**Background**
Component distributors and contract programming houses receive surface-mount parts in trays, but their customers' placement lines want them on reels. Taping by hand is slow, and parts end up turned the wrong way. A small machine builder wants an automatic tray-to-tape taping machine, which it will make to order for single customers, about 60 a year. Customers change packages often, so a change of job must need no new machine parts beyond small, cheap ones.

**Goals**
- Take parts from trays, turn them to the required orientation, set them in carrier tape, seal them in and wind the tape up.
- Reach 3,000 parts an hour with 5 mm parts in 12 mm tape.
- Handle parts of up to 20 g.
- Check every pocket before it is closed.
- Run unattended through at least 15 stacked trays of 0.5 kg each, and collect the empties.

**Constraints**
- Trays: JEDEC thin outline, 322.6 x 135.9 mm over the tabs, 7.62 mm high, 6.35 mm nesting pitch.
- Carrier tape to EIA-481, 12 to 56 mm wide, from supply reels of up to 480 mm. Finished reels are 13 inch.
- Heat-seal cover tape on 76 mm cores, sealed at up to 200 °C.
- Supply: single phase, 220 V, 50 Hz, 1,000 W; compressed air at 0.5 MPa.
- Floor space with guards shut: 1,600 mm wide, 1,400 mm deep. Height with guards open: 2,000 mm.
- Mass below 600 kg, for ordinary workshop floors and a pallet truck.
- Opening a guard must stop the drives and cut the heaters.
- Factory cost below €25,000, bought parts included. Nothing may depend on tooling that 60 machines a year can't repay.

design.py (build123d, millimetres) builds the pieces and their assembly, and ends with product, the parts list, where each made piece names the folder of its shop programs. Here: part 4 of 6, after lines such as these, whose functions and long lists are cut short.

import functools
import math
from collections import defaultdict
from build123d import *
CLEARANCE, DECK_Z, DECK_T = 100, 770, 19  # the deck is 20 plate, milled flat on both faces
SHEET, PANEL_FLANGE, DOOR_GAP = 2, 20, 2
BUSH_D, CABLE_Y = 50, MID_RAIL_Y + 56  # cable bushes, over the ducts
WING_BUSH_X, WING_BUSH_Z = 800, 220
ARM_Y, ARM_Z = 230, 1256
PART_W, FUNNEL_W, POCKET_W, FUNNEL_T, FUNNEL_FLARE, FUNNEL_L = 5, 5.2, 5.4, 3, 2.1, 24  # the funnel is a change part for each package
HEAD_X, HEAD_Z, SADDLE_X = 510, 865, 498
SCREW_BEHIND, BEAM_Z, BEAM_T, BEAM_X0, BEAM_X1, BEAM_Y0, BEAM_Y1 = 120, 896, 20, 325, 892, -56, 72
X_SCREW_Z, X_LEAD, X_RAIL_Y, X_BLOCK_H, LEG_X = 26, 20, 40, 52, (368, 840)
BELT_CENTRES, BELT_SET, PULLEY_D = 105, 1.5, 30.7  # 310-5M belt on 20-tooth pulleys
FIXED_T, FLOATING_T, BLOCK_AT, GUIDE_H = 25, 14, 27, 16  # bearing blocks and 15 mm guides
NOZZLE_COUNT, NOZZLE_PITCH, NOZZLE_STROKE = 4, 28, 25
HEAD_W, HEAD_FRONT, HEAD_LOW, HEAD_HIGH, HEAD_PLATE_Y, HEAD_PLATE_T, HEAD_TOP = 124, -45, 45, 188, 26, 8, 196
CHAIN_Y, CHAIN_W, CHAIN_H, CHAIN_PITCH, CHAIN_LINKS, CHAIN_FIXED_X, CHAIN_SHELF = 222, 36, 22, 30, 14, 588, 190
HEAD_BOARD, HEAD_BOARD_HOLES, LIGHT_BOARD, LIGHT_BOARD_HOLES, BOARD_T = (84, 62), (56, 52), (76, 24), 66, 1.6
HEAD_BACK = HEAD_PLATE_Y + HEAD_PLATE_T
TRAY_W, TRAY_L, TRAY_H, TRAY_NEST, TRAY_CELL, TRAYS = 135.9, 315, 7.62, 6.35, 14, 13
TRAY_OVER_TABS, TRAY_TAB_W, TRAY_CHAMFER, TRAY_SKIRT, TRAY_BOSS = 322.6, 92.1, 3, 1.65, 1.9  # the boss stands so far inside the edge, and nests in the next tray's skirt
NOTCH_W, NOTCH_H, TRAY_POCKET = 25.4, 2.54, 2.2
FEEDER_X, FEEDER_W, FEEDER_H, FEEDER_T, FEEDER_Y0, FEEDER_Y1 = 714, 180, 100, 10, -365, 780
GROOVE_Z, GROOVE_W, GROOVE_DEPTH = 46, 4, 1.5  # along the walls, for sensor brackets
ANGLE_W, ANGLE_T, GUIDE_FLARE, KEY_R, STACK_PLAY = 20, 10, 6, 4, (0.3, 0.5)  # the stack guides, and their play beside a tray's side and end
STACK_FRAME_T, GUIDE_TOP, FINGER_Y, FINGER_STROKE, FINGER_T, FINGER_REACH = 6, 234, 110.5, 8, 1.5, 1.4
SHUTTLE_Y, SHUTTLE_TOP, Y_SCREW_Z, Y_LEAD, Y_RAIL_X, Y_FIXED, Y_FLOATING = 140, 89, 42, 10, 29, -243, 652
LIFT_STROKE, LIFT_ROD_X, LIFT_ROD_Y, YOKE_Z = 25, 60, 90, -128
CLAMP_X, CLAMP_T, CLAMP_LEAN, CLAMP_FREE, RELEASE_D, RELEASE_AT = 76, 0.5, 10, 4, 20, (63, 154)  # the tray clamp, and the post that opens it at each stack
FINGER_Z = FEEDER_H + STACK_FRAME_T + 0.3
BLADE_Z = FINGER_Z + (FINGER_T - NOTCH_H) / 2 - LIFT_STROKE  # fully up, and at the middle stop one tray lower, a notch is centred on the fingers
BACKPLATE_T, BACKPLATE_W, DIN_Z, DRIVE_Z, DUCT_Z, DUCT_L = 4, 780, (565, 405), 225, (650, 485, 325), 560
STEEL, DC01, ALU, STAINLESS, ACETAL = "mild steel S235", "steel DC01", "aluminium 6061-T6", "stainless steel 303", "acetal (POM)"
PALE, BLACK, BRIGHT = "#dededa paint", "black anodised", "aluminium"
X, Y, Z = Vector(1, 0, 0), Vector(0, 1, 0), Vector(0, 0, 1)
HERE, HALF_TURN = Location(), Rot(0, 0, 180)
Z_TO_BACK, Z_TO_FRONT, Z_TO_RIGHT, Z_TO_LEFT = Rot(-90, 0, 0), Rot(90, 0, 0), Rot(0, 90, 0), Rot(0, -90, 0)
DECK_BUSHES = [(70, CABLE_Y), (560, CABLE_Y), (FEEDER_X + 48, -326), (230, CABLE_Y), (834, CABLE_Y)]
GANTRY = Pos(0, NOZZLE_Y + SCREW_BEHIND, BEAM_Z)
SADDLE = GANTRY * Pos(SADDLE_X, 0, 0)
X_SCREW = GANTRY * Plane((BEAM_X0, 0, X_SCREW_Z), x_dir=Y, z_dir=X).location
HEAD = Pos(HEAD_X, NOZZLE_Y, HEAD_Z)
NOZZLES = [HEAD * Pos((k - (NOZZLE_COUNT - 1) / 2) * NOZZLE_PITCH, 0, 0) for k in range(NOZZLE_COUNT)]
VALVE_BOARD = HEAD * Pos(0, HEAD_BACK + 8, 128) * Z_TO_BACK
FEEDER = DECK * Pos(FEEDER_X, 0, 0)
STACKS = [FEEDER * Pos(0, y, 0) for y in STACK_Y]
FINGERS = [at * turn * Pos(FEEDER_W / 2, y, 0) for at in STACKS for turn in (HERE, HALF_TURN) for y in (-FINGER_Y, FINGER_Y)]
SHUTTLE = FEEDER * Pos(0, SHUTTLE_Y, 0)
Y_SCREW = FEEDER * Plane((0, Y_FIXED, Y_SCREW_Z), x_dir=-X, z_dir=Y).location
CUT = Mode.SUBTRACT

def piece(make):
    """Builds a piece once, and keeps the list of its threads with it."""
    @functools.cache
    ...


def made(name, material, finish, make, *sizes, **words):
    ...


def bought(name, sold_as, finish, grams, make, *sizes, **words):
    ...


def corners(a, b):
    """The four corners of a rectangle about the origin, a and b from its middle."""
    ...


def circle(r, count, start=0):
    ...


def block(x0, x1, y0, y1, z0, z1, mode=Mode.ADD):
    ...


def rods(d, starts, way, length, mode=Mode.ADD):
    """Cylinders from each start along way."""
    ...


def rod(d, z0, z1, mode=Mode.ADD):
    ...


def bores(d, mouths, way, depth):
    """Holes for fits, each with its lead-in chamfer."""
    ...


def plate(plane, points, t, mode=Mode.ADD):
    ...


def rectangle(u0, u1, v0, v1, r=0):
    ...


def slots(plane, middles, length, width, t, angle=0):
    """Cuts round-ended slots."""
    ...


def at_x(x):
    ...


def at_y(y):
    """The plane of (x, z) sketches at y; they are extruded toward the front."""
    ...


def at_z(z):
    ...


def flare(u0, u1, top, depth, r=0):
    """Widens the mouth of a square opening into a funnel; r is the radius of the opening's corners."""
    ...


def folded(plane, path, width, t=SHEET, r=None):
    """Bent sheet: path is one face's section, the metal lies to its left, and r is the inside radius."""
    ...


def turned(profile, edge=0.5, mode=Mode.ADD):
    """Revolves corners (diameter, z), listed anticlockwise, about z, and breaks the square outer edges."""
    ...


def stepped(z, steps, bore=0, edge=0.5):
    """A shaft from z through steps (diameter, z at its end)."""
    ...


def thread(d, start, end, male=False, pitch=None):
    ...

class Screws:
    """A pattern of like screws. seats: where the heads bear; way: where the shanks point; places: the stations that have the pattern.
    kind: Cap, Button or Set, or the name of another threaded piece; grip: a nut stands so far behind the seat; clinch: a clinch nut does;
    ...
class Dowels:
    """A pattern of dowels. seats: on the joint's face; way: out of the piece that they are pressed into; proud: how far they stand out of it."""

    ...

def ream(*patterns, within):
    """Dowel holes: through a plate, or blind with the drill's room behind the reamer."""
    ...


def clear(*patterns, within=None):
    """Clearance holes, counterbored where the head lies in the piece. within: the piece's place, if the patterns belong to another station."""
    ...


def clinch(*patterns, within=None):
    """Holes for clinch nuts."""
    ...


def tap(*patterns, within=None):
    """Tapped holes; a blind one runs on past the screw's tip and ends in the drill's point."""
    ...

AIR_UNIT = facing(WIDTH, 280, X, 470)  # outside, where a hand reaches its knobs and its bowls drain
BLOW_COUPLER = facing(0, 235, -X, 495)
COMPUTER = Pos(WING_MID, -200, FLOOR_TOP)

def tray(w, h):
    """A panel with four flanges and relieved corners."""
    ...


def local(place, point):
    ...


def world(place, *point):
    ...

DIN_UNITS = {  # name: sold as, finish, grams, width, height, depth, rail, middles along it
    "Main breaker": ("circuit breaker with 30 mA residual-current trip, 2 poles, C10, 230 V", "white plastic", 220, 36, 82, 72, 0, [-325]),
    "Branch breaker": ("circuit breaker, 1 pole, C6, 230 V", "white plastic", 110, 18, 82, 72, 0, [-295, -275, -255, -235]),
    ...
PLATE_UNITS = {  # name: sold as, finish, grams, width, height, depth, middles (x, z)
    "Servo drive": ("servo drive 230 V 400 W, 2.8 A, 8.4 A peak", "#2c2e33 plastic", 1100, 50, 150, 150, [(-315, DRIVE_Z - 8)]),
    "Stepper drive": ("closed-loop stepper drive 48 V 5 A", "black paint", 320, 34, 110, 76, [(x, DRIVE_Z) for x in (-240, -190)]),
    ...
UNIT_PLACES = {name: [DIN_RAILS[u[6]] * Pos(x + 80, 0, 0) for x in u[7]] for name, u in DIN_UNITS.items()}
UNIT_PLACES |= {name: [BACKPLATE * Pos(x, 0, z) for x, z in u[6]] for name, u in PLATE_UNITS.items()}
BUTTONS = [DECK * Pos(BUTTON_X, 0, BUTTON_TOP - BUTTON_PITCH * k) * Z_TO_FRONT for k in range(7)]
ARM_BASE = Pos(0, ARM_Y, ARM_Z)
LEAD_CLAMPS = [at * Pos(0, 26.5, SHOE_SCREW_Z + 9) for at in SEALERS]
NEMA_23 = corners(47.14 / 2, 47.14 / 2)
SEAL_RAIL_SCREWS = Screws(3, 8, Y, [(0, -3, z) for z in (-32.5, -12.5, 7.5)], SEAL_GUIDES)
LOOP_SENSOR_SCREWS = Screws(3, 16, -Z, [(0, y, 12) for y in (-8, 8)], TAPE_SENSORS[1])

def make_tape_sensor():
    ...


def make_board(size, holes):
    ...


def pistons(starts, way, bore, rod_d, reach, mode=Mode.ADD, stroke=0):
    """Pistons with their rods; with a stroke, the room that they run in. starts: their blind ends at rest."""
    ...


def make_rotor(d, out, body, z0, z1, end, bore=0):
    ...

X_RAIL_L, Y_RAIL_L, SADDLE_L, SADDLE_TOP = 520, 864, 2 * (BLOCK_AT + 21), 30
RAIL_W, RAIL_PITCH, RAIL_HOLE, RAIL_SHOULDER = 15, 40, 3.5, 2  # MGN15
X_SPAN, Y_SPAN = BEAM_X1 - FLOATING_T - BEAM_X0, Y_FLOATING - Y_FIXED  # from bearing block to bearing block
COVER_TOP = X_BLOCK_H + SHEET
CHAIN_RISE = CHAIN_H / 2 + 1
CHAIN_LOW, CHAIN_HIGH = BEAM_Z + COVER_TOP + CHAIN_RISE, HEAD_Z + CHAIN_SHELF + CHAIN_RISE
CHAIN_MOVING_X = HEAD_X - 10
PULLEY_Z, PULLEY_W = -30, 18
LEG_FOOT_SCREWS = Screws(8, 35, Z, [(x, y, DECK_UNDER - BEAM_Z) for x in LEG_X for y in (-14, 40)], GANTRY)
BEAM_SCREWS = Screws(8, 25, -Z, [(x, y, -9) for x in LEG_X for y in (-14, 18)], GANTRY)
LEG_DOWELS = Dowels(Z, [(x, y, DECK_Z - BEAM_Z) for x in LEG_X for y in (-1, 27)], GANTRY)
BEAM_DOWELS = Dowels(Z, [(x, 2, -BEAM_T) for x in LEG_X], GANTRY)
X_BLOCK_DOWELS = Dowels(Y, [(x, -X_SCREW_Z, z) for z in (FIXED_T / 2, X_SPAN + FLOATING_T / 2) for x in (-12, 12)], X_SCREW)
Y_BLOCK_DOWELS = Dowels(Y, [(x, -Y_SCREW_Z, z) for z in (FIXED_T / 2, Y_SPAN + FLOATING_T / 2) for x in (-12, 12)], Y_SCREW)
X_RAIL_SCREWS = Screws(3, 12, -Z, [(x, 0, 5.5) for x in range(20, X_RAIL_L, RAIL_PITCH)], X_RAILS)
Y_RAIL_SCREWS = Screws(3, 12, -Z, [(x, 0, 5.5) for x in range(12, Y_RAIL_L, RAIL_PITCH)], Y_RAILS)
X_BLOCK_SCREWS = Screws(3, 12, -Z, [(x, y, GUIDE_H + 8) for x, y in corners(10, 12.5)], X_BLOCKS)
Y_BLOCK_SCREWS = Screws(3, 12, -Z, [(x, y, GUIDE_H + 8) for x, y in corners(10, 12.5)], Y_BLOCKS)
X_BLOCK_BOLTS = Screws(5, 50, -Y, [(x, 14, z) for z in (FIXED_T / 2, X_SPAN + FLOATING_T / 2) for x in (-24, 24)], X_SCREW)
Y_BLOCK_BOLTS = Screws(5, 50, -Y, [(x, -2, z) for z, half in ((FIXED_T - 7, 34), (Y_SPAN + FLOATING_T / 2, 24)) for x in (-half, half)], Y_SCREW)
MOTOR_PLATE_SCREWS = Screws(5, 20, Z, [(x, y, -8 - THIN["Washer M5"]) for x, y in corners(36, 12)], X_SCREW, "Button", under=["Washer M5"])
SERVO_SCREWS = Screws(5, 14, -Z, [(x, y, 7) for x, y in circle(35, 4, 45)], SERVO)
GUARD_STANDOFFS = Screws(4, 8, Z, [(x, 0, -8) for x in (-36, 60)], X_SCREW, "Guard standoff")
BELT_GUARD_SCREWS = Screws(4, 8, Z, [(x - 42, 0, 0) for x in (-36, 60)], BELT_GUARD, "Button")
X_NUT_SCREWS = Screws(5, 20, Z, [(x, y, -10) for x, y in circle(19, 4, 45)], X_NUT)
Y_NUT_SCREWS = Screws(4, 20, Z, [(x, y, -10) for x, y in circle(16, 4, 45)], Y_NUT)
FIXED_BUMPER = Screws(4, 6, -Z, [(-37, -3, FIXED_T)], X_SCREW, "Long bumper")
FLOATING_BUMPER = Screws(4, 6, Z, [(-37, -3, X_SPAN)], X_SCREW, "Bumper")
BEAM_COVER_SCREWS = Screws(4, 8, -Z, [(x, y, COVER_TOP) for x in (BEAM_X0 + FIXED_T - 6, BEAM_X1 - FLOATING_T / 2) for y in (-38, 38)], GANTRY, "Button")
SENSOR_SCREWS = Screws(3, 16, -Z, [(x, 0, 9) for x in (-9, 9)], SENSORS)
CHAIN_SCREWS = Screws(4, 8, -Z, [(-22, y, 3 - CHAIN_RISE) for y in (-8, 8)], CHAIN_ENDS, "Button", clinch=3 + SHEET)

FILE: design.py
@piece
def make_beam():
    with BuildPart() as beam:
        block(BEAM_X0, BEAM_X1, BEAM_Y0, BEAM_Y1, -BEAM_T, 0)
        block(BEAM_X0, BEAM_X1, BEAM_Y0, -X_RAIL_Y - RAIL_W / 2, 0, RAIL_SHOULDER)  # the front rail is pushed against it, and the other follows it
        ream(BEAM_DOWELS, X_BLOCK_DOWELS, within=GANTRY)
        clear(BEAM_SCREWS)
        tap(X_RAIL_SCREWS, X_BLOCK_BOLTS, SENSOR_SCREWS, within=GANTRY)
    return beam.part


@piece
def make_leg():
    with BuildPart() as leg:
        block(LEG_X[0] - 10, LEG_X[0] + 10, -28, 52, DECK_Z - BEAM_Z, -BEAM_T)
        ream(LEG_DOWELS, BEAM_DOWELS, within=GANTRY)
        tap(LEG_FOOT_SCREWS, BEAM_SCREWS)
    return leg.part


@piece
def make_guide_rail(length, screws):
    with BuildPart() as rail:
        block(0, length, -RAIL_W / 2, RAIL_W / 2, 0, 10)
        for y in (-7.5, 6.5):
            block(0, length, y, y + 1, 6, 8, CUT)  # ball tracks
        clear(screws)
        rods(RAIL_HOLE, [seat.position for seat in screws.seats], -Z, 10, CUT)
    return rail.part


@piece
def make_guide_block():
    with BuildPart() as carriage:
        block(-21, 21, -16, 16, 4, GUIDE_H)
        block(-21, 21, -7.53, 7.53, 4, 10.03, CUT)
        for y in (-7.53, 6.53):
            block(-21, 21, y, y + 1, 6.03, 7.97)
        for x, y in corners(10, 12.5):
            rods(3, [(x, y, GUIDE_H)], -Z, 5.5, CUT)
            thread(3, (x, y, GUIDE_H), (x, y, GUIDE_H - 5.5))
    return carriage.part


@piece
def make_bearing_block(axis, fixed):
    """In the fixed block a cap clamps a pair of angular-contact bearings against a shoulder; in the other a ball bearing slides as the screw warms."""
    half, low, high, span = (45, X_SCREW_Z, X_BLOCK_H - X_SCREW_Z, X_SPAN) if axis == "x" else (40 if fixed else 32, Y_SCREW_Z, 30, Y_SPAN)
    z0, z1 = (0, FIXED_T) if fixed else (span, span + FLOATING_T)
    with BuildPart() as housing:
        block(-half, half, -low, high, z0, z1)
        rod(20, z0, z1, CUT)
        bores(26, [(0, 0, z0 if fixed else z1)], Z if fixed else -Z, 15.96 if fixed else FLOATING_T)
        ream(X_BLOCK_DOWELS, within=X_SCREW) if axis == "x" else ream(Y_BLOCK_DOWELS, within=Y_SCREW)
        clear(X_BLOCK_BOLTS if axis == "x" else Y_BLOCK_BOLTS)
        if axis == "x":
            tap(BEAM_COVER_SCREWS, *((MOTOR_PLATE_SCREWS, FIXED_BUMPER) if fixed else (FLOATING_BUMPER,)), within=X_SCREW)
        elif fixed:
            tap(SHUTTLE_STANDOFFS)
    return housing.part


@piece
def make_motor_plate():
    with BuildPart() as mount:
        plate(at_z(-8), [(-49, -26, 2), (66, -26, 4), (72, -32, 4), (BELT_CENTRES + 32, -32, 4), (BELT_CENTRES + 32, 32, 4), (72, 32, 4), (66, 26, 4), (-49, 26, 2)], 8)
        rod(20, -8, 0, CUT)
        rods(50.2, [(BELT_CENTRES, 0, 0)], -Z, 8, CUT)
        slots(at_z(-8), [(seat.position.X, seat.position.Y) for seat in MOTOR_PLATE_SCREWS.seats], 6 + 2 * BELT_SET, 6, 8)  # they tension the belt
        tap(SERVO_SCREWS, GUARD_STANDOFFS, within=X_SCREW)
    return mount.part


@piece
def make_belt_guard():
    with BuildPart() as guard:
        tray(176, 48)
        clear(BELT_GUARD_SCREWS)
    return guard.part


@piece
def make_ball_screw(d, span, end):
    """Its drive end is that of a BK10 support: the lock nut passes over the 8 mm seat of the pulley or coupling."""
    with BuildPart() as screw:
        stepped(-end, [(8, -8), (10, 16), (min(d, 14), 26), (d, span - 3), (min(d, 14), span + 2), (10, span + 12)], edge=0.4)
        thread(10, (0, 0, -8), (0, 0, 0), True, 1)
    return screw.part


@piece
def make_ball_nut(d, body, flange, flats, length, screws):
    with BuildPart() as nut:
        stepped(-10, [(flange, 0), (body - 0.04, length)], d + 0.06)
        for y in (flats / 2, -flats / 2 - 10):
            block(-30, 30, y, y + 10, -10, 0, CUT)
        clear(screws)
    return nut.part


@piece
def make_servo():
    with BuildPart() as servo:
        plate(Plane.XY, rectangle(-30, 30, -30, 30, 3), 100)
        with Locations(*[(x * 1.06, y * 1.06, 54) for x, y in circle(35, 4, 45)]):
            Box(14, 14, 94, mode=CUT)
        rod(50, -3, 0)
        stepped(100, [(50, 125)], edge=2)  # encoder
        block(30, 42, -10, 10, 70, 100)  # plugs
        rod(32.4, 12, 88, CUT)
        rod(14.06, -3, 98, CUT)
        clear(SERVO_SCREWS)
    return servo.part


@piece
def make_pulley(bore):  # the teeth aren't drawn
    with BuildPart() as pulley:
        stepped(PULLEY_Z, [(36, PULLEY_Z + 1), (PULLEY_D, PULLEY_Z + PULLEY_W - 1), (36, PULLEY_Z + PULLEY_W)], bore, 0)
    return pulley.part


@piece
def make_belt():
    with BuildPart() as belt:
        with BuildSketch(at_z(PULLEY_Z + 1.5)):
            with Locations((BELT_CENTRES / 2, 0)):
                SlotCenterToCenter(BELT_CENTRES, PULLEY_D + 3.4)
                SlotCenterToCenter(BELT_CENTRES, PULLEY_D, mode=CUT)
        extrude(amount=15)
    return belt.part


@piece
def make_saddle():
    half = SADDLE_L / 2
    with BuildPart() as saddle:
        block(-half, half, HEAD_BACK - SCREW_BEHIND, 70, GUIDE_H, SADDLE_TOP)
        block(-half, half, -22, 22, X_SCREW_Z - 20, X_SCREW_Z + 20)
        rods(20, [(-half, 0, X_SCREW_Z)], X, SADDLE_L, CUT)
        bores(28, [(-half, 0, X_SCREW_Z)], X, 46)
        ream(HEAD_DOWELS, within=SADDLE)
        clear(X_BLOCK_SCREWS, within=SADDLE)
        tap(X_NUT_SCREWS, HEAD_PLATE_SCREWS, within=SADDLE)
    return saddle.part


@piece
def make_beam_cover():
    with BuildPart() as cover:
        folded(at_x(BEAM_X0), [(BEAM_Y1 - 2, SADDLE_TOP + 2), (BEAM_Y1 - 2, COVER_TOP), (BEAM_Y0, COVER_TOP), (BEAM_Y0, SADDLE_TOP + 2)], BEAM_X1 - BEAM_X0)
        clear(BEAM_COVER_SCREWS)
        clinch(CHAIN_SCREWS, within=GANTRY)
    return cover.part


@piece
def make_sensor():
    with BuildPart() as sensor:
        block(-14, 14, -6, 6, 0, GUIDE_H - 1)
        clear(SENSOR_SCREWS)
    return sensor.part


def chain_pins(shift):
    """The chain's pins, from its fixed end, with the head so far along its travel."""
    r = (CHAIN_HIGH - CHAIN_LOW) / 2

    def on_path(s, bend):
        turn = min(max((s - bend) / r, 0), math.pi)
        return Vector(CHAIN_FIXED_X + min(s, bend) + r * math.sin(turn) - max(s - bend - math.pi * r, 0), CHAIN_Y, CHAIN_LOW + r - r * math.cos(turn))

    bend = 0
    for _ in range(6):
        s, pins = 0, [on_path(0, bend)]
        for _ in range(CHAIN_LINKS):
            for _ in range(5):
                s += CHAIN_PITCH - (on_path(s, bend) - pins[-1]).length
            pins.append(on_path(s, bend))
        bend += (CHAIN_MOVING_X + shift - pins[-1].X) / 2
    return pins


def chain_bends(shift):
    """The angle at each pin."""
    pins = chain_pins(shift)
    ways = [X] + [b - a for a, b in zip(pins, pins[1:])]
    return [a.get_angle(b) for a, b in zip(ways, ways[1:])]


CHAIN_BENDS = chain_bends(0)
LINKS = [Pos(pin) * Rot(0, -sum(CHAIN_BENDS[:k + 1]), 0) for k, pin in enumerate(chain_pins(0)[:-1])]


def chain_cheeks(x, to, outer):
    """A pair of side plates from a pin at x; the outer ones have its holes, the inner ones its studs."""
    for side in (-1, 1):
        y = side * (CHAIN_W / 2 - (2 if outer else 4.1))
        rods(CHAIN_H, [(x, y, 0)], Y * side, 2)
        block(*sorted((x, to)), *sorted((y, y + 2 * side)), -CHAIN_H / 2, CHAIN_H / 2)
        rods(6.1 if outer else 6, [(x, side * (CHAIN_W / 2 - 3), 0)], Y * side, 3, CUT if outer else Mode.ADD)


@piece
def make_chain_link():
    x0, x1, w, h = CHAIN_PITCH / 2 - 3, CHAIN_PITCH / 2 + 3, CHAIN_W / 2, CHAIN_H / 2
    with BuildPart() as link:
        block(x0, x1, -w, w, -h, h)  # cross bars
        block(x0, x1, 4.1 - w, w - 4.1, 2.5 - h, h - 2.5, CUT)
        chain_cheeks(0, x1, True)
        chain_cheeks(CHAIN_PITCH, x0, False)
    return link.part


@piece
def make_chain_end(outer):
    with BuildPart() as end:
        block(-34, -12, -CHAIN_W / 2, CHAIN_W / 2, -CHAIN_RISE, 3 - CHAIN_RISE)
        chain_cheeks(0, -34, outer)
        clear(CHAIN_SCREWS)
    return end.part


made("Beam", STEEL, "blackened steel", make_beam)
made("Leg", STEEL, "blackened steel", make_leg)
made("Traverse fixed block", ALU, BLACK, make_bearing_block, "x", True)
made("Traverse floating block", ALU, BLACK, make_bearing_block, "x", False)
made("Shuttle fixed block", ALU, BLACK, make_bearing_block, "y", True)
made("Shuttle floating block", ALU, BLACK, make_bearing_block, "y", False)
made("Motor plate", ALU, BLACK, make_motor_plate)
made("Belt guard", DC01, "black paint", make_belt_guard)
made("Saddle", ALU, BLACK, make_saddle)
made("Beam cover", "aluminium 5052-H32", BRIGHT, make_beam_cover)
GUIDE_15 = "15 mm profile rail guide MGN15C with wipers"
bought("Traverse rail", GUIDE_15, "steel", 550, make_guide_rail, X_RAIL_L, X_RAIL_SCREWS)
bought("Shuttle rail", GUIDE_15, "steel", 915, make_guide_rail, Y_RAIL_L, Y_RAIL_SCREWS)

bought("Guide block", GUIDE_15, "steel", 59, make_guide_block)
bought("Traverse screw", "ball screw 16 x 20 with nut", "steel", 820, make_ball_screw, 16, X_SPAN, -PULLEY_Z)
bought("Traverse nut", "ball screw 16 x 20 with nut", "steel", 220, make_ball_nut, 16, 28, 48, 40, 45, X_NUT_SCREWS)
bought("Shuttle screw", "ball screw 12 x 10 with nut", "steel", 750, make_ball_screw, 12, Y_SPAN, 26)
bought("Shuttle nut", "ball screw 12 x 10 with nut", "steel", 140, make_ball_nut, 12, 24, 40, 30, 32, Y_NUT_SCREWS)
bought("Servo", "AC servo motor 400 W, 1.27 N m, 17-bit encoder", "black paint", 1000, make_servo)
bought("Servo rotor", "AC servo motor 400 W, 1.27 N m, 17-bit encoder", "steel", 350, make_rotor, 14, -PULLEY_Z, 32, 12, 88, 97)
bought("Screw pulley", "timing pulley 20-5M-15 with clamp bush, bore 8", "aluminium", 37, make_pulley, 8)
bought("Servo pulley", "timing pulley 20-5M-15 with clamp bush, bore 14", "aluminium", 32, make_pulley, 14)
bought("Belt", "timing belt 310-5M-15", "black rubber", 18, make_belt, material="rubber")
bought("Axis sensor", "inductive proximity sensor 24 V", "#e0a020 plastic", 12, make_sensor)
CHAIN_NAME = "cable chain 17 x 28, pitch 30, R52, with end brackets"
bought("Chain link", CHAIN_NAME, "black plastic", 7, make_chain_link, material="PA6")
bought("Fixed chain end", CHAIN_NAME, "black plastic", 7, make_chain_end, False)
bought("Moving chain end", CHAIN_NAME, "black plastic", 7, make_chain_end, True)


# ---------------------------------------------------------------- head; z from the tape
MOTOR_Z, SLIDE_BLOCK_Z, SLIDE_TOP, SLIDE_BACK, CYLINDER_Y, MANIFOLD_TOP = 68, 115, 135, HEAD_PLATE_Y - 10, 12, HEAD_TOP + 12
NOZZLE_PISTON = [(0, CYLINDER_Y, 189)]
FILTER = HEAD * Pos(-100, 100, CHAIN_SHELF)
SLIDE_RAILS = [at * Pos(0, HEAD_PLATE_Y, SLIDE_BLOCK_Z) for at in NOZZLES]  # y into the plate that the rail lies on
AIR_INLET_X = -50
LEAD_HOLES = [(x, HEAD_BACK, 88) for x in (-NOZZLE_PITCH, NOZZLE_PITCH)]  # motor and reed switch leads

HEAD_PLATE_SCREWS = Screws(5, 20, Y, [(x, HEAD_PLATE_Y, 54) for x in (-NOZZLE_PITCH, 0, NOZZLE_PITCH)], HEAD)
HEAD_DOWELS = Dowels(-Y, [(x, HEAD_BACK, 54) for x in (-48, 14)], HEAD)
SLIDE_RAIL_SCREWS = Screws(3, 8, Y, [(0, -3, z) for z in (-35, 25)], SLIDE_RAILS)
SLIDE_SCREWS = Screws(3, 8, Y, [(x, SLIDE_BACK - 5, SLIDE_BLOCK_Z + z) for x, z in corners(7.5, 5)], NOZZLES)
NOZZLE_MOTOR_SCREWS = Screws(2, 6, Z, [(x, y, MOTOR_Z - 4) for x, y in corners(8, 8)], NOZZLES)
NOZZLE_CYLINDER_SCREWS = Screws(3, 25, Y, [(-7.5, 7, 158), (7.5, 7, 186)], NOZZLES)
NOZZLE_RODS = Screws(3, 5, -Z, [(0, CYLINDER_Y, SLIDE_TOP)], NOZZLES, "Nozzle piston")
MANIFOLD_SCREWS = Screws(4, 16, -Z, [(x, HEAD_BACK - 4, HEAD_TOP + 7) for x in (-NOZZLE_PITCH, NOZZLE_PITCH)], HEAD)
VALVE_SCREWS = Screws(3, 25, -Z, [(x, y, MANIFOLD_TOP + 20) for x, y in ((-8, 2), (8, 18))], NOZZLES)
HEAD_COVER_SCREWS = Screws(3, 8, -X, [(HEAD_W / 2, 0, z) for z in (70, 170)], [HEAD * Pos(0, HEAD_BACK - 4, 0) * turn for turn in (HERE, HALF_TURN)], "Button")
CHAIN_BRACKET_SCREWS = Screws(4, 8, -Y, [(x, HEAD_BACK + SHEET, 173) for x in (-NOZZLE_PITCH, 0)], HEAD)
BOARD_STANDOFFS = Screws(3, 6, -Z, [(x, y, -8) for x, y in corners(HEAD_BOARD_HOLES[0] / 2, HEAD_BOARD_HOLES[1] / 2)], VALVE_BOARD, "Board standoff")
VALVE_BOARD_SCREWS = Screws(3, 6, -Z, [(x, y, BOARD_T) for x, y in corners(HEAD_BOARD_HOLES[0] / 2, HEAD_BOARD_HOLES[1] / 2)], VALVE_BOARD, "Button")
FILTER_SCREWS = Screws(4, 8, Z, [(x, 0, -SHEET) for x in (-8, 8)], FILTER)


@piece
def make_head_plate():
    with BuildPart() as back:
        block(1.5 - HEAD_W / 2, HEAD_W / 2 - 1.5, HEAD_PLATE_Y, HEAD_BACK, HEAD_LOW + 1, HEAD_TOP)
        rods(12, LEAD_HOLES, -Y, HEAD_PLATE_T, CUT)
        ream(HEAD_DOWELS, within=HEAD)
        clear(HEAD_PLATE_SCREWS)
        tap(SLIDE_RAIL_SCREWS, NOZZLE_CYLINDER_SCREWS, MANIFOLD_SCREWS, HEAD_COVER_SCREWS, CHAIN_BRACKET_SCREWS, BOARD_STANDOFFS, within=HEAD)
    return back.part


@piece
def make_slide_rail(z0, z1, screws):
    with BuildPart() as rail:
        block(-4.5, 4.5, -6.5, 0, z0, z1)
        for x in (-4.5, 3.7):
            block(x, x + 0.8, -5.2, -3.8, z0, z1, CUT)
        clear(screws)
    return rail.part


@piece
def make_slide_block():
    z0, z1 = -14.5, 14.5
    with BuildPart() as carriage:
        block(-10, 10, -10, -2, z0, z1)
        block(-4.53, 4.53, -6.53, 0, z0, z1, CUT)
        for x in (-4.53, 3.73):
            block(x, x + 0.8, -5.17, -3.83, z0, z1)
        for x, z in corners(7.5, 5):
            rods(3, [(x, -10, z)], Y, 4, CUT)
            thread(3, (x, -10, z), (x, -6, z))
    return carriage.part


@piece
def make_nozzle_slide():
    with BuildPart() as slide:
        block(-12, 12, SLIDE_BACK - 5, SLIDE_BACK, MOTOR_Z - 4, SLIDE_TOP)
        block(-12, 12, -12, SLIDE_BACK, MOTOR_Z - 4, MOTOR_Z)
        block(-12, 12, 8, SLIDE_BACK, SLIDE_TOP - 11, SLIDE_TOP)
        rod(15.2, MOTOR_Z - 4, MOTOR_Z, CUT)
        clear(SLIDE_SCREWS, NOZZLE_MOTOR_SCREWS)
        tap(NOZZLE_RODS)
    return slide.part


@piece
def make_nozzle_motor():
    with BuildPart() as motor:
        plate(at_z(MOTOR_Z), rectangle(-10, 10, -10, 10, 1), 30)
        rod(15, MOTOR_Z - 1.5, MOTOR_Z)
        rod(11.2, MOTOR_Z + 5, MOTOR_Z + 25, CUT)
        rod(5.06, MOTOR_Z - 1.5, MOTOR_Z + 30, CUT)
        tap(NOZZLE_MOTOR_SCREWS)
    return motor.part


@piece
def make_nozzle_holder():
    with BuildPart() as holder:
        turned([(5, 36), (9, 36), (9, 46), (10, 46), (10, 60), (5, 60), (5, 50), (2, 50), (2, 46), (5, 46)], 0.3)
    return holder.part


@piece
def make_nozzle():
    with BuildPart() as nozzle:
        turned([(3.4, NOZZLE_STROKE), (4, NOZZLE_STROKE), (4, 33), (9, 33), (9, 36), (5, 36), (5, 45), (2, 45), (2, NOZZLE_STROKE + 0.7)], 0.2)  # the mouth lifts 0.5 N at 60 kPa
    return nozzle.part


@piece
def make_swivel():
    with BuildPart() as swivel:
        turned([(4.97, 100), (8, 100), (8, 118), (2.5, 118), (2.5, 106), (4.97, 106)], 0)
    return swivel.part


@piece
def make_nozzle_cylinder():
    with BuildPart() as body:
        block(-11.5, 11.5, 4, HEAD_PLATE_Y, 150, 194)
        pistons(NOZZLE_PISTON, -Z, 10, 5, 40, CUT, NOZZLE_STROKE)
        clear(NOZZLE_CYLINDER_SCREWS)
    return body.part


@piece
def make_nozzle_piston():
    with BuildPart() as piston:
        rise = NOZZLE_PISTON[0][2] - SLIDE_TOP
        stepped(-5, [(3, 0), (5, rise - 4), (10, rise)], edge=0)
        thread(3, (0, 0, 0), (0, 0, -5), True)
    return piston.part


@piece
def make_manifold():
    with BuildPart() as manifold:
        block(-58, 58, -6, HEAD_BACK + 3, HEAD_TOP, MANIFOLD_TOP)
        rods(5, [(AIR_INLET_X - 3, 10, HEAD_TOP + 6)], X, 103, CUT)  # air gallery
        rods(5, [(AIR_INLET_X, 10, HEAD_TOP + 6)], Y, HEAD_BACK, CUT)
        clear(MANIFOLD_SCREWS)
        tap(VALVE_SCREWS, within=HEAD)
    return manifold.part


@piece
def make_valve_unit():
    with BuildPart() as unit:
        plate(at_z(MANIFOLD_TOP), rectangle(-13, 13, -6, 24, 2), 24)
        clear(VALVE_SCREWS)
    return unit.part


@piece
def make_valve_port():
    with BuildPart() as port:
        rods(12, [(0, -6, MANIFOLD_TOP + 13)], -Y, 8)
        rods(4, [(0, -8, MANIFOLD_TOP + 13)], -Y, 6, CUT)
    return port.part


@piece
def make_head_cover():
    w = HEAD_W / 2
    with BuildPart() as cover:
        folded(at_z(HEAD_LOW), [(-w, HEAD_BACK + 1), (-w, HEAD_FRONT), (w, HEAD_FRONT), (w, HEAD_BACK + 1)], HEAD_HIGH - HEAD_LOW, 1.5, 2)
        slots(at_y(HEAD_FRONT + 1.5), [(at.position.X - HEAD_X, HEAD_HIGH - 11) for at in NOZZLES], 18, 9, 1.5)  # a window before each lift cylinder's throttles
        clear(HEAD_COVER_SCREWS, within=HEAD)
    return cover.part


@piece
def make_chain_bracket():
    with BuildPart() as bracket:
        folded(at_x(-45), [(125, CHAIN_SHELF), (HEAD_BACK, CHAIN_SHELF), (HEAD_BACK, 165)], 60)
        plate(at_z(CHAIN_SHELF - SHEET), [(-45, 84), (-45, 125), (-122, 125, 4), (-122, 84, 4)], SHEET)
        clear(CHAIN_BRACKET_SCREWS, FILTER_SCREWS, within=HEAD)
        clinch(CHAIN_SCREWS, within=HEAD)
    return bracket.part


@piece
def make_air_filter():
    with BuildPart() as unit:
        block(-14, 14, -9, 9, 0, 16)
        rods(13, [(-26, 0, 9)], X, 52)
        tap(FILTER_SCREWS)
    return unit.part


made("Head plate", ALU, BLACK, make_head_plate)
made("Nozzle slide", ALU, BRIGHT, make_nozzle_slide)
made("Nozzle", STAINLESS, "stainless steel", make_nozzle)
made("Head cover", "aluminium 5052-H32", PALE, make_head_cover)
made("Chain bracket", DC01, "black paint", make_chain_bracket)
made("Valve board", "FR4", "green plastic", make_board, HEAD_BOARD, tuple(corners(HEAD_BOARD_HOLES[0] / 2, HEAD_BOARD_HOLES[1] / 2)))
bought("Slide rail", "9 mm profile rail guide MGN9C", "steel", 29, make_slide_rail, -45, 33, SLIDE_RAIL_SCREWS)
bought("Seal rail", "9 mm profile rail guide MGN9C", "steel", 21, make_slide_rail, -40, 15, SEAL_RAIL_SCREWS)
bought("Slide block", "9 mm profile rail guide MGN9C", "steel", 16, make_slide_block)
bought("Nozzle motor", "hollow-shaft stepper NEMA 8, 0.02 N m, 24 V 0.6 A", "black paint", 48, make_nozzle_motor)
bought("Nozzle rotor", "hollow-shaft stepper NEMA 8, 0.02 N m, 24 V 0.6 A", "steel", 16, make_rotor, 5, 18, 11, 5, 25, 38, 2.5)
bought("Nozzle holder", "sprung nozzle holder with O-ring and clamp hub", "brass", 9, make_nozzle_holder)
bought("Swivel", "rotary air fitting for 4 mm tube", "nickel", 5, make_swivel)
bought("Nozzle cylinder", "air cylinder 10 x 25 with reed switch", "aluminium", 45, make_nozzle_cylinder)
bought("Nozzle piston", "air cylinder 10 x 25 with reed switch", "steel", 10, make_nozzle_piston)
bought("Manifold", "four-station valve manifold", "aluminium", 150, make_manifold)
bought("Valve unit", "lift valve, ejector and vacuum switch unit 24 V 2 W", "#2a2c34 plastic", 55, make_valve_unit)
bought("Valve port", "lift valve, ejector and vacuum switch unit 24 V 2 W", "chrome", 4, make_valve_port)
bought("Air filter", "in-line air filter for 6 mm tube", "#b8702c plastic", 18, make_air_filter)


# ---------------------------------------------------------------- tray feeder
WALL_X, STACK_TOP = (FEEDER_W - FEEDER_T) / 2, FEEDER_H + STACK_FRAME_T
WALL_MID, WALL_HALF = (FEEDER_Y0 + FEEDER_Y1) / 2, (FEEDER_Y1 - FEEDER_Y0) / 2
WALLS = [FEEDER * Pos(0, WALL_MID, 0) * turn * Pos(WALL_X, 0, 0) for turn in (HERE, HALF_TURN)]
FEEDER_ENDS = [FEEDER * Pos(0, FEEDER_Y0, 0), FEEDER * Pos(0, FEEDER_Y1, 0) * HALF_TURN]
STACK_W, STACK_L = TRAY_W / 2 + STACK_PLAY[0], TRAY_L / 2 + STACK_PLAY[1]
STACK_GUIDES = [at * Pos(x, y, STACK_TOP) * Rot(0, 0, 90 * k) for at in STACKS for k, (x, y) in enumerate(corners(STACK_W + ANGLE_T, STACK_L + ANGLE_T))]
KEY_GUIDE = 2  # the front stack's rear right corner, where a tray has its pin-1 chamfer
LIFT_BUSHES = [at * Pos(x, y, 0) for at in STACKS for x, y in corners(LIFT_ROD_X, LIFT_ROD_Y)]
BLADES = [at * Pos(x, 0, BLADE_Z) for at in STACKS for x in (-LIFT_ROD_X, LIFT_ROD_X)]
BLADE_W, BLADE_L, BLADE_T, YOKE_T, CARRIAGE_TOP, SHUTTLE_T = 16, 194, 12, 8, GUIDE_H + 8, 6
PIN_D, PIN_PLAY = 8, 0.6
PIN_X, PIN_Y = (TRAY_W + PIN_D) / 2, (TRAY_L + PIN_D) / 2
DATUM_PINS, FAR_PINS = [(-PIN_X, -128), (-PIN_X, 128), (-57, -PIN_Y)], [(PIN_X + PIN_PLAY, -128), (-57, PIN_Y + PIN_PLAY)]  # those at the ends stand beside the tabs
RELEASE_POSTS = [at * Pos(*RELEASE_AT, 0) for at in STACKS]
# At each stack, one sensor looks through the right wall at the tray on the shuttle, and one at the end tab of the lowest tray on the fingers
TRAY_SENSORS = [at * Pos(FEEDER_W / 2, 0, SHUTTLE_TOP + 3) * Z_TO_RIGHT for at in STACKS] + [at * Pos(0, 174, STACK_TOP) * Rot(0, 0, 90) for at in STACKS]
FINGER_PISTONS = [(3, y, 84) for y in (-6, 6)]

WALL_FOOT_SCREWS = Screws(6, 30, Z, [(0, y, -DECK_T) for y in (-450, 0, 450)], WALLS)
FEEDER_END_SCREWS = Screws(4, 20, Y, [(x, -FEEDER_T, z) for x in (-WALL_X, WALL_X) for z in (34, 72)], FEEDER_ENDS, "Button")
STACK_FRAME_SCREWS = Screws(4, 12, -Z, [(x, y, STACK_TOP) for x, y in corners(WALL_X, 165)], STACKS, "Button")
STACK_GUIDE_SCREWS = Screws(4, 14, Z, [(5, 15, -STACK_FRAME_T), (15, 5, -STACK_FRAME_T)], STACK_GUIDES, "Button")
FINGER_CYLINDER_SCREWS = Screws(3, 30, -X, [(22.5, y, 84) for y in (-16, 16)], FINGERS)
FINGER_SCREWS = Screws(3, 6, -Z, [(29.5, y, FINGER_Z + FINGER_T) for y in (-6, 6)], FINGERS, "Button")
LIFT_CYLINDER_SCREWS = Screws(5, 80, Z, [(x, y, -DECK_T - 70) for x, y in corners(17, 17)], STACKS)
YOKE_SCREWS = Screws(6, 20, Z, [(x, y, YOKE_Z - YOKE_T) for x, y in corners(LIFT_ROD_X, LIFT_ROD_Y) + [(0, 0)]], STACKS)
BLADE_SCREWS = Screws(4, 16, -Z, [(0, y, -5) for y in (-LIFT_ROD_Y, LIFT_ROD_Y)], BLADES)
TOWER_SCREWS = Screws(5, 16, Z, [(x, 0, GUIDE_H) for x in (-19, 19)], SHUTTLE)
SHUTTLE_PLATE_SCREWS = Screws(4, 10, -Z, [(x, y, SHUTTLE_TOP - 2.5) for x, y in corners(18, 5.5)], SHUTTLE, "Button")
TRAY_PINS = Screws(4, SHUTTLE_T, -Z, [(x, y, SHUTTLE_TOP) for x, y in DATUM_PINS + FAR_PINS], SHUTTLE, "Tray pin")
TRAY_CLAMP_SCREWS = Screws(3, 6, -X, [(CLAMP_X + CLAMP_T, y, SHUTTLE_TOP - SHUTTLE_T / 2) for y in (105, 113)], SHUTTLE, "Button")
RELEASE_SCREWS = Screws(6, 35, Z, [(0, 0, -DECK_T)], RELEASE_POSTS)
TRAY_SENSOR_SCREWS = Screws(3, 16, -Z, [seat.position for seat in LOOP_SENSOR_SCREWS.seats], TRAY_SENSORS)
SHUTTLE_STANDOFFS = Screws(4, 14, Z, [(x, y, -6) for x, y in NEMA_23], Y_SCREW, "Short standoff")


@piece
def make_feeder_wall():
    with BuildPart() as wall:
        block(-FEEDER_T / 2, FEEDER_T / 2, -WALL_HALF, WALL_HALF, 0, FEEDER_H)
        for y in (10 - WALL_HALF, WALL_HALF - 100):
            plate(at_x(-FEEDER_T / 2), rectangle(y, y + 90, -10, 12, 3), FEEDER_T, CUT)  # for air tubes
        block(FEEDER_T / 2 - GROOVE_DEPTH, FEEDER_T / 2, -WALL_HALF, WALL_HALF, GROOVE_Z - GROOVE_W / 2, GROOVE_Z + GROOVE_W / 2, CUT)
        rods(6, [local(WALLS[0], at.position) for at in TRAY_SENSORS[:2]], -X, FEEDER_T, CUT)
        tap(WALL_FOOT_SCREWS, FEEDER_END_SCREWS, STACK_FRAME_SCREWS, FINGER_CYLINDER_SCREWS, TRAY_SENSOR_SCREWS, within=WALLS[0])
    return wall.part


@piece
def make_feeder_end():
    with BuildPart() as end:
        block(-FEEDER_W / 2, FEEDER_W / 2, -FEEDER_T, 0, 0, FEEDER_H)
        clear(FEEDER_END_SCREWS)
    return end.part


@piece
def make_stack_frame():
    with BuildPart() as frame:
        plate(at_z(FEEDER_H), rectangle(-FEEDER_W / 2, FEEDER_W / 2, -178, 178, 2), STACK_FRAME_T)
        plate(at_z(FEEDER_H), rectangle(-STACK_W, STACK_W, -STACK_L, STACK_L, 1), STACK_FRAME_T, CUT)
        plate(at_z(FEEDER_H), rectangle(-TRAY_TAB_W / 2 - 1, TRAY_TAB_W / 2 + 1, -TRAY_OVER_TABS / 2 - 1, TRAY_OVER_TABS / 2 + 1, 1), STACK_FRAME_T, CUT)
        clear(STACK_FRAME_SCREWS, STACK_GUIDE_SCREWS, within=STACKS[0])
        tap(TRAY_SENSOR_SCREWS, within=STACKS[0])
    return frame.part


@piece
def make_stack_guide(r):
    """Its top leads in a stack that comes down 3 off centre. r: with a round corner, it lets only a tray's chamfered corner by."""
    with BuildPart() as guide:
        plate(Plane.XY, [(0, 0), (ANGLE_W, 0), (ANGLE_W, ANGLE_T), (ANGLE_T, ANGLE_T, r), (ANGLE_T, ANGLE_W), (0, ANGLE_W)], GUIDE_TOP - STACK_TOP)
        flare(ANGLE_T, 2 * ANGLE_W, GUIDE_TOP - STACK_TOP, GUIDE_FLARE, r)
        tap(STACK_GUIDE_SCREWS)
    return guide.part


@piece
def make_finger_cylinder():
    with BuildPart() as body:
        block(0, 26, -20, 20, 74, 94)
        pistons(FINGER_PISTONS, X, 6, 4, 24, CUT, FINGER_STROKE)
        clear(FINGER_CYLINDER_SCREWS)
    return body.part


@piece
def make_finger_slide():
    with BuildPart() as slide:
        block(26, 33, -12, 12, 76, FINGER_Z)
        pistons(FINGER_PISTONS, X, 6, 4, 24)
        tap(FINGER_SCREWS)
    return slide.part


@piece
def make_finger():
    """Its tip lies in the notch of the lowest tray's skirt, and stays 0.5 short of the boss of a tray that is nested in it."""
    with BuildPart() as finger:
        plate(at_z(FINGER_Z), rectangle(TRAY_W / 2 - FINGER_REACH - FEEDER_W / 2, 34, -11, 11, 1), FINGER_T)
        clear(FINGER_SCREWS)
    return finger.part


@piece
def make_lift_cylinder():
    with BuildPart() as body:
        plate(at_z(-DECK_T - 75), rectangle(-22.5, 22.5, -22.5, 22.5, 3), 75)
        pistons([(0, 0, -DECK_T - 45)], -Z, 32, 12, 40, CUT, -LIFT_STROKE)
        clear(LIFT_CYLINDER_SCREWS)
    return body.part


@piece
def make_lift_piston():
    with BuildPart() as piston:
        pistons([(0, 0, -DECK_T - 45)], -Z, 32, 12, -DECK_T - 45 - YOKE_Z)
        tap(YOKE_SCREWS)
    return piston.part


@piece
def make_yoke():
    with BuildPart() as yoke:
        plate(at_z(YOKE_Z - YOKE_T), rectangle(-LIFT_ROD_X - 11, LIFT_ROD_X + 11, -LIFT_ROD_Y - 11, LIFT_ROD_Y + 11, 8), YOKE_T)
        clear(YOKE_SCREWS)
    return yoke.part


@piece
def make_lift_rod():
    with BuildPart() as lift_rod:
        stepped(YOKE_Z, [(11.96, BLADE_Z - BLADE_T)])
        tap(YOKE_SCREWS, BLADE_SCREWS, within=LIFT_BUSHES[0])
    return lift_rod.part


@piece
def make_lift_bush():
    with BuildPart() as bush:
        stepped(-DECK_T, [(16.04, 0), (22, 3)], 12.02)
    return bush.part


@piece
def make_lift_blade():
    """It carries a tray by its skirt, between the notches."""
    with BuildPart() as blade:
        block(-BLADE_W / 2, BLADE_W / 2, -BLADE_L / 2, BLADE_L / 2, -BLADE_T, 0)
        clear(BLADE_SCREWS)
    return blade.part


@piece
def make_shuttle_carriage():
    with BuildPart() as carriage:
        plate(at_z(GUIDE_H), rectangle(-47, 47, -SADDLE_L / 2, SADDLE_L / 2, 3), CARRIAGE_TOP - GUIDE_H)
        clear(Y_BLOCK_SCREWS, TOWER_SCREWS, within=SHUTTLE)
    return carriage.part


@piece
def make_shuttle_tower():
    with BuildPart() as tower:
        block(-26, 26, -11, 11, CARRIAGE_TOP, SHUTTLE_TOP - SHUTTLE_T)
        bores(24, [(0, -11, Y_SCREW_Z)], Y, 22)
        tap(TOWER_SCREWS, SHUTTLE_PLATE_SCREWS, Y_NUT_SCREWS, within=SHUTTLE)
    return tower.part


@piece
def make_shuttle_plate():
    """The tray is clamped against three of its pins; the waist lets the lift blades by."""
    w, l, waist, free = TRAY_W / 2 + 10, TRAY_L / 2 + 10.5, BLADE_L / 2 + 3, TRAY_W / 2 + 0.5
    side = [(w, -l, 2), (w, -waist, 2), (48, -waist, 3), (48, waist, 3)]
    with BuildPart() as carrier:
        plate(at_z(SHUTTLE_TOP - SHUTTLE_T), side + [(CLAMP_X, waist, 1), (CLAMP_X, 118, 1), (free, 122, 2), (free, l, 2)] + [(-x, -y, r) for x, y, r in side + [(w, waist, 2), (w, l, 2)]], SHUTTLE_T)
        clear(SHUTTLE_PLATE_SCREWS)
        tap(TRAY_PINS, TRAY_CLAMP_SCREWS)
    return carrier.part


@piece
def make_tray_clamp():
    """A leaf spring. Its upper tongue presses the tray's chamfered corner toward the datum pins with 5 N; at each stack its lower one rides up on a post, and lets the tray go."""
    x, knee, low, high = CLAMP_X + CLAMP_T, 121, SHUTTLE_TOP - 13, SHUTTLE_TOP + 6
    lean = math.tan(math.radians(CLAMP_LEAN))

    def leg(y):
        return x - (y - knee) * lean, y

    def tongue(y, turn, length):
        return [leg(y - 10), leg(y), tuple(Vector(leg(y)) + Y.rotate(Axis.Z, turn) * length)[:2]]

    chamfer = (TRAY_W + TRAY_L) / 2 - TRAY_CHAMFER + CLAMP_T * math.sqrt(2)  # x + y on the hook's outer face
    hook = (chamfer - x - knee * lean) / (1 - lean)
    with BuildPart() as clamp:
        folded(at_z(low), [(x, BLADE_L / 2 + 3), (x, knee), leg(hook - 5)], high - low, CLAMP_T, 4 * CLAMP_T)
        folded(at_z(SHUTTLE_TOP + 0.5), tongue(hook, 45, 8), high - SHUTTLE_TOP - 0.5, CLAMP_T, 4 * CLAMP_T)
        folded(at_z(low), tongue(RELEASE_AT[1], -25, 10), SHUTTLE_TOP - 0.5 - low, CLAMP_T, 4 * CLAMP_T)
        clear(TRAY_CLAMP_SCREWS)
    return clamp.part


@piece
def make_release_post():
    with BuildPart() as post:
        stepped(0, [(RELEASE_D, SHUTTLE_TOP - SHUTTLE_T - 2)])
        tap(RELEASE_SCREWS)
    return post.part


@piece
def make_tray_pin():
    """Its cone leads in a tray that comes down 2 off centre."""
    with BuildPart() as pin:
        turned([(0, -SHUTTLE_T), (4, -SHUTTLE_T), (4, 0), (PIN_D, 0), (PIN_D, 2.5), (PIN_D - 4, 6.5), (0, 6.5)], 0)
        plate(at_z(4.5), circle(1.4, 6), 2, CUT)
        thread(4, (0, 0, 0), (0, 0, -SHUTTLE_T), True)
    return pin.part


@piece
def make_bearing_cap():
    with BuildPart() as cap:
        plate(at_z(-6), rectangle(-30, 30, -30, 30, 3), 6)
        rod(20, -6, 0, CUT)
        clear(SHUTTLE_STANDOFFS)
    return cap.part


@piece
def make_trays(count):  # nested trays as one piece, without their parts
    top, seam = (count - 1) * TRAY_NEST + TRAY_H, 0.4

    def edge(inside):
        w, l = TRAY_W / 2 - inside, TRAY_L / 2 - inside
        return [(-w, -l), (w, -l), (w, l - TRAY_CHAMFER), (w - TRAY_CHAMFER, l), (-w, l)]  # the chamfer marks pin 1

    with BuildPart() as trays:
        plate(Plane.XY, edge(TRAY_BOSS), top)
        plate(Plane.XY, edge(seam), count * TRAY_NEST)
        for k in range(count):
            plate(at_z(k * TRAY_NEST), edge(0), TRAY_NEST - seam)
        with Locations(*[(0, 0, k * TRAY_NEST + 4) for k in range(count)]):
            Box(TRAY_TAB_W, TRAY_OVER_TABS, NOTCH_H)  # end tabs
        plate(Plane.XY, edge(TRAY_SKIRT), TRAY_H - TRAY_NEST, CUT)  # the recess that a lower tray's boss nests in
        with Locations((0, 0, top)):
            with GridLocations(TRAY_CELL, TRAY_CELL, 8, 22):
                Box(PART_W + 1, PART_W + 1, 2 * TRAY_POCKET, mode=CUT)
        with Locations(*[(x, y, k * TRAY_NEST + NOTCH_H / 2) for k in range(count) for x, y in corners(TRAY_W / 2, FINGER_Y)]):
            Box(2 * TRAY_SKIRT, NOTCH_W, NOTCH_H, mode=CUT)  # side notches, through the skirt
    return trays.part


made("Feeder wall", ALU, BRIGHT, make_feeder_wall)
made("Feeder end", ALU, BRIGHT, make_feeder_end)
made("Stack frame", ALU, BRIGHT, make_stack_frame)
made("Stack guide", ALU, BRIGHT, make_stack_guide, 0)
made("Key guide", ALU, BRIGHT, make_stack_guide, KEY_R)
made("Finger", "aluminium 7075-T6", "#b82c3c anodised aluminium", make_finger)
made("Yoke", STEEL, "zinc steel", make_yoke)
made("Lift rod", STAINLESS, "stainless steel", make_lift_rod)
made("Lift blade", ALU, BRIGHT, make_lift_blade)
made("Shuttle carriage", ALU, BLACK, make_shuttle_carriage)
made("Shuttle tower", ALU, BLACK, make_shuttle_tower)
made("Shuttle plate", ALU, BRIGHT, make_shuttle_plate)
made("Tray clamp", "spring steel", "blackened steel", make_tray_clamp, flexible=True)
made("Release post", ACETAL, "black plastic", make_release_post)
made("Bearing cap", ALU, BLACK, make_bearing_cap)
bought("Finger cylinder", "twin-rod air cylinder 6 x 8, spring return, with reed switch", "aluminium", 48, make_finger_cylinder)
bought("Finger slide", "twin-rod air cylinder 6 x 8, spring return, with reed switch", "aluminium", 16, make_finger_slide)
bought("Lift cylinder", "three-position air cylinder 32 x 25 with reed switches", "aluminium", 320, make_lift_cylinder)
bought("Lift piston", "three-position air cylinder 32 x 25 with reed switches", "steel", 90, make_lift_piston)
bought("Lift bush", "flanged sintered bronze bush 12 x 16 x 22", "bronze", 17, make_lift_bush)
bought("Tray pin", "cone-head locating pin 8, M4 stud", "steel", 3, make_tray_pin)
bought("Tray sensor", "photoelectric sensor 24 V, diffuse", "black plastic", 20, make_tape_sensor)
bought("Tray", "JEDEC tray 322.6 x 135.9 with parts", "black plastic", 160, make_trays, 1, prop=True)
bought("Tray stack", f"stack of {TRAYS} JEDEC trays with parts", "#22242c plastic", 160 * TRAYS, make_trays, TRAYS, prop=True)


# ---------------------------------------------------------------- cables and air tubes
S = None  # a coordinate that stays as it is
LANES = circle(8.5, 6, 180) + circle(14.7, 6, 30) + circle(17, 6) + [(0, 0)]  # side by side in a bush
TAKEN = defaultdict(int)
RISER_X, LOFT_Z, DUCT_SLOT = 668, 700, 20  # beside the ducts' right ends; under the deck
VALVES = {"Valve island": 45, "Dump valve": 0}  # their ports, from their middles
DARK, SLEEVE, GREY, RED, EARTH, HOT_EARTH = "black rubber", "black glass fibre", "#70747a plastic", "#e8402c plastic", "#9cc030 plastic", "#9cc030 glass fibre"


def lead(d, finish, *route):
    """A cable through corners, which are rounded. A body's name, or a radius, holds for the corners after it."""
    body, radius, points, radii = "frame", 4 * d, [], []
    for corner in route:
        if isinstance(corner, (str, int)):
            body, radius = (corner, radius) if isinstance(corner, str) else (body, corner)
            continue
        point = Vector(*[list(points[-1][1])[k] if v is S else v for k, v in enumerate(corner)])
        if not points or (point - points[-1][1]).length > 0.01:
            points.append((body, point))
            radii.append(radius)
    ways = [(b - a).normalized() for (_, a), (_, b) in zip(points, points[1:])]
    rooms = [(b - a).length - 0.5 for (_, a), (_, b) in zip(points, points[1:])]
    backs = [0] + [r * math.tan(math.radians(a.get_angle(b)) / 2) for r, a, b in zip(radii[1:], ways, ways[1:])] + [0]
    shares = [min(room / max(a + b, 0.01), 1) for room, a, b in zip(rooms, backs, backs[1:])]
    through = [(*points[0], ways[0])]
    for k, (body, point) in enumerate(points[1:-1], 1):
        back = backs[k] * min(shares[k - 1:k + 1])
        arc = Edge.make_tangent_arc(point - ways[k - 1] * back, ways[k - 1], point + ways[k] * back) if back > 0.5 else None
        through += [(body, arc @ t, arc % t) for t in (0, 0.5, 1)] if arc else [(body, point, ways[k])]
    return cable(d, finish, through + [(*points[-1], ways[-1])])


def cable(d, finish, through):
    return {"d": d, "finish": finish, "through": [[body, [round(v, 2) for v in point], [round(v, 4) for v in way]] for body, point, way in through]}


def lane(bush):
    TAKEN[bush] += 1
    return LANES[TAKEN[bush] - 1]


def terminal(unit, side=1, y=CABLE_Y, off=0):
    """From the top (1) or bottom (-1) of a unit on the backplate, through a slot into the nearest duct."""
    name, _, number = unit.rpartition("-")
    at, (h, depth) = UNIT_PLACES[name][int(number) - 1].position, (DIN_UNITS | PLATE_UNITS)[name][4:6]
    if name in VALVES:
        return [(at.X + VALVES[name] + off, y, at.Z + side * h / 2), (S, S, LOFT_Z + off if side > 0 else WING_BUSH_Z)]
    return [(round(at.X / DUCT_SLOT) * DUCT_SLOT, min(y, at.Y + 0.72 * depth - 2), at.Z + side * h / 2), (S, y, min(DUCT_Z, key=lambda z: abs(z - at.Z - side * 80)) + side * 8 + off / 2)]


def up(bush, unit, side=1):
    """From a unit, or from the computer, up through one of the deck's rear bushes."""
    (dx, dy), (x, y) = lane(bush), DECK_BUSHES[bush]
    if unit == "Computer-1":
        wx, wz = lane("wing")
        start = [(WING_BUSH_X + wx, COMPUTER.position.Y + 130, WING_BUSH_Z + wz), (S, y + dy, S), (RISER_X + dx, S, S), (S, S, DUCT_Z[2] - 8)]
    else:
        start = terminal(unit, side, y + dy, 0.7 * dx)
    return start + ([(RISER_X + dx, S, S), (S, S, LOFT_Z + 0.7 * dx)] if bush and unit[:-2] not in VALVES else []) + [(x + dx, S, S)]


def to_wing(unit, side=1):
    """From a unit, through the backplate, the front panel and the bulkhead."""
    dx, dz = lane("wing")
    if unit == "Valve island-1":
        return [(WING_BUSH_X + dx, *terminal(unit, -1)[0][1:]), (S, S, WING_BUSH_Z + dz), (S, -35, S)]
    return terminal(unit, side, off=0.7 * dz) + [(RISER_X + dx, S, S), (S, S, WING_BUSH_Z + dz), (WING_BUSH_X + dx, S, S), (S, -35, S)]


def wire(first, side, second, other_side, finish=GREY):
    """Twin-core panel wiring between two units that share a duct."""
    dy, dz = LANES[TAKEN["ducts"] % len(LANES)]
    TAKEN["ducts"] += 1
    (a, (_, _, z)), (b, _) = (terminal(unit, way, CABLE_Y - 11 + dy / 2, dz / 2 - 16 * way) for unit, way in ((first, side), (second, other_side)))
    slant = 8 * side * (side != other_side and abs(a[0] - b[0]) <= DUCT_SLOT)
    return lead(4, finish, 14, a, (S, S, z - slant), (b[0], S, z + slant), b)


def signal(unit, off):
    """Step, direction, enable and alarm lines from the PLC to a drive, round the ducts' ends."""
    dx, dy = LANES[off]
    end = terminal(unit, 1, CABLE_Y + dy, dx / 2)
    return lead(4, GREY, 14, *terminal("PLC-1", -1, CABLE_Y + dy, dx / 2), (RISER_X + dx, S, S), (S, S, end[1][2]), (end[0][0], S, S), end[0])


def in_bush(bush):
    """The x and y of a further lane in one of the deck's bushes."""
    return [middle + off for middle, off in zip(DECK_BUSHES[bush], lane(bush))]


def to_shoe(k, way, dy, dz):
    """Over the track and down to a shoe's lead clamp, and through it along x in the given way."""
    x, y, z = world(LEAD_CLAMPS[k], 0, 8.5, 4.5)
    return [(S, S, 900), (x - 22 * way + 3 * dy, 300, S), (S, 195 + 4 * k, S), (S, S, 958), f"seal shoe {k + 1}", (S, y + dy, S), (S, S, z + dz), (x + 41 * way, S, S)]


def through_chain(dy, dz=0):
    """Over the beam and through the chain."""
    middles = [item for k, link in enumerate(LINKS) for item in (f"link {k + 1}", world(link, CHAIN_PITCH / 2, dy, dz))]
    return [(S, S, CHAIN_LOW + 1 + dz), (CHAIN_FIXED_X - 66, CHAIN_Y + dy, S), *middles, "traverse"]


def socket(k, pitch):
    """The x of a nozzle's socket on the valve board."""
    return HEAD_X + (k - (NOZZLE_COUNT - 1) / 2) * pitch


def coiled_hose(turns=22, r=28):
    """It hangs from the blow gun and curls back to its coupler; its weight opens the upper turns."""
    y = ARM_Y + 2
    line = Edge.make_spline([Vector(x, y, z) for x, z in ((-47, 1066), (-58, 943), (-68, 767), (-80, 589), (-100, 430), (-108, 345), (-80, 285), (-48, 315), (-44, 385))])
    helix = []
    for k in range(4 * turns + 1):
        t = k / (4 * turns)
        along = 1.68 * t - 0.68 * t * t
        out = Y.rotate(Axis((0, 0, 0), line % along), 90 * k - 90)
        helix.append(("frame", line @ along + out * r, ((line % along).cross(out) * r * math.tau * turns + line % along * line.length * (1.68 - 1.36 * t)).normalized()))
    return cable(7, RED, [("frame", Vector(world(ARM_BASE, -32.7, 0, -167.8)), Vector(0.15, 0, -1).normalized()), *helix[3:-1], ("frame", Vector(-52, y, 465), Z), ("frame", Vector(world(BLOW_COUPLER, 0, 0, 18)), X)])


WING_UP = [(x + DECK_BUSHES[2][0], y + DECK_BUSHES[2][1], 560) for x, y in ((10, 6), (0, -8), (0, 8), (10, -6), (-8, 0))]
FINGER_PORTS = [[world(at, 13, y, 74) for y in (-10, 10)] for at in FINGERS]
REEDS = [world(at, 22, 0, 74) for at in FINGERS]
DUMP_X, OUTLETS = UNIT_PLACES["Dump valve"][0].position.X, [world(AIR_UNIT, x, 25, -20) for x in (-25, 25)]
BUTTON_BACKS = [world(at, 0, 0, -45) for at in BUTTONS]
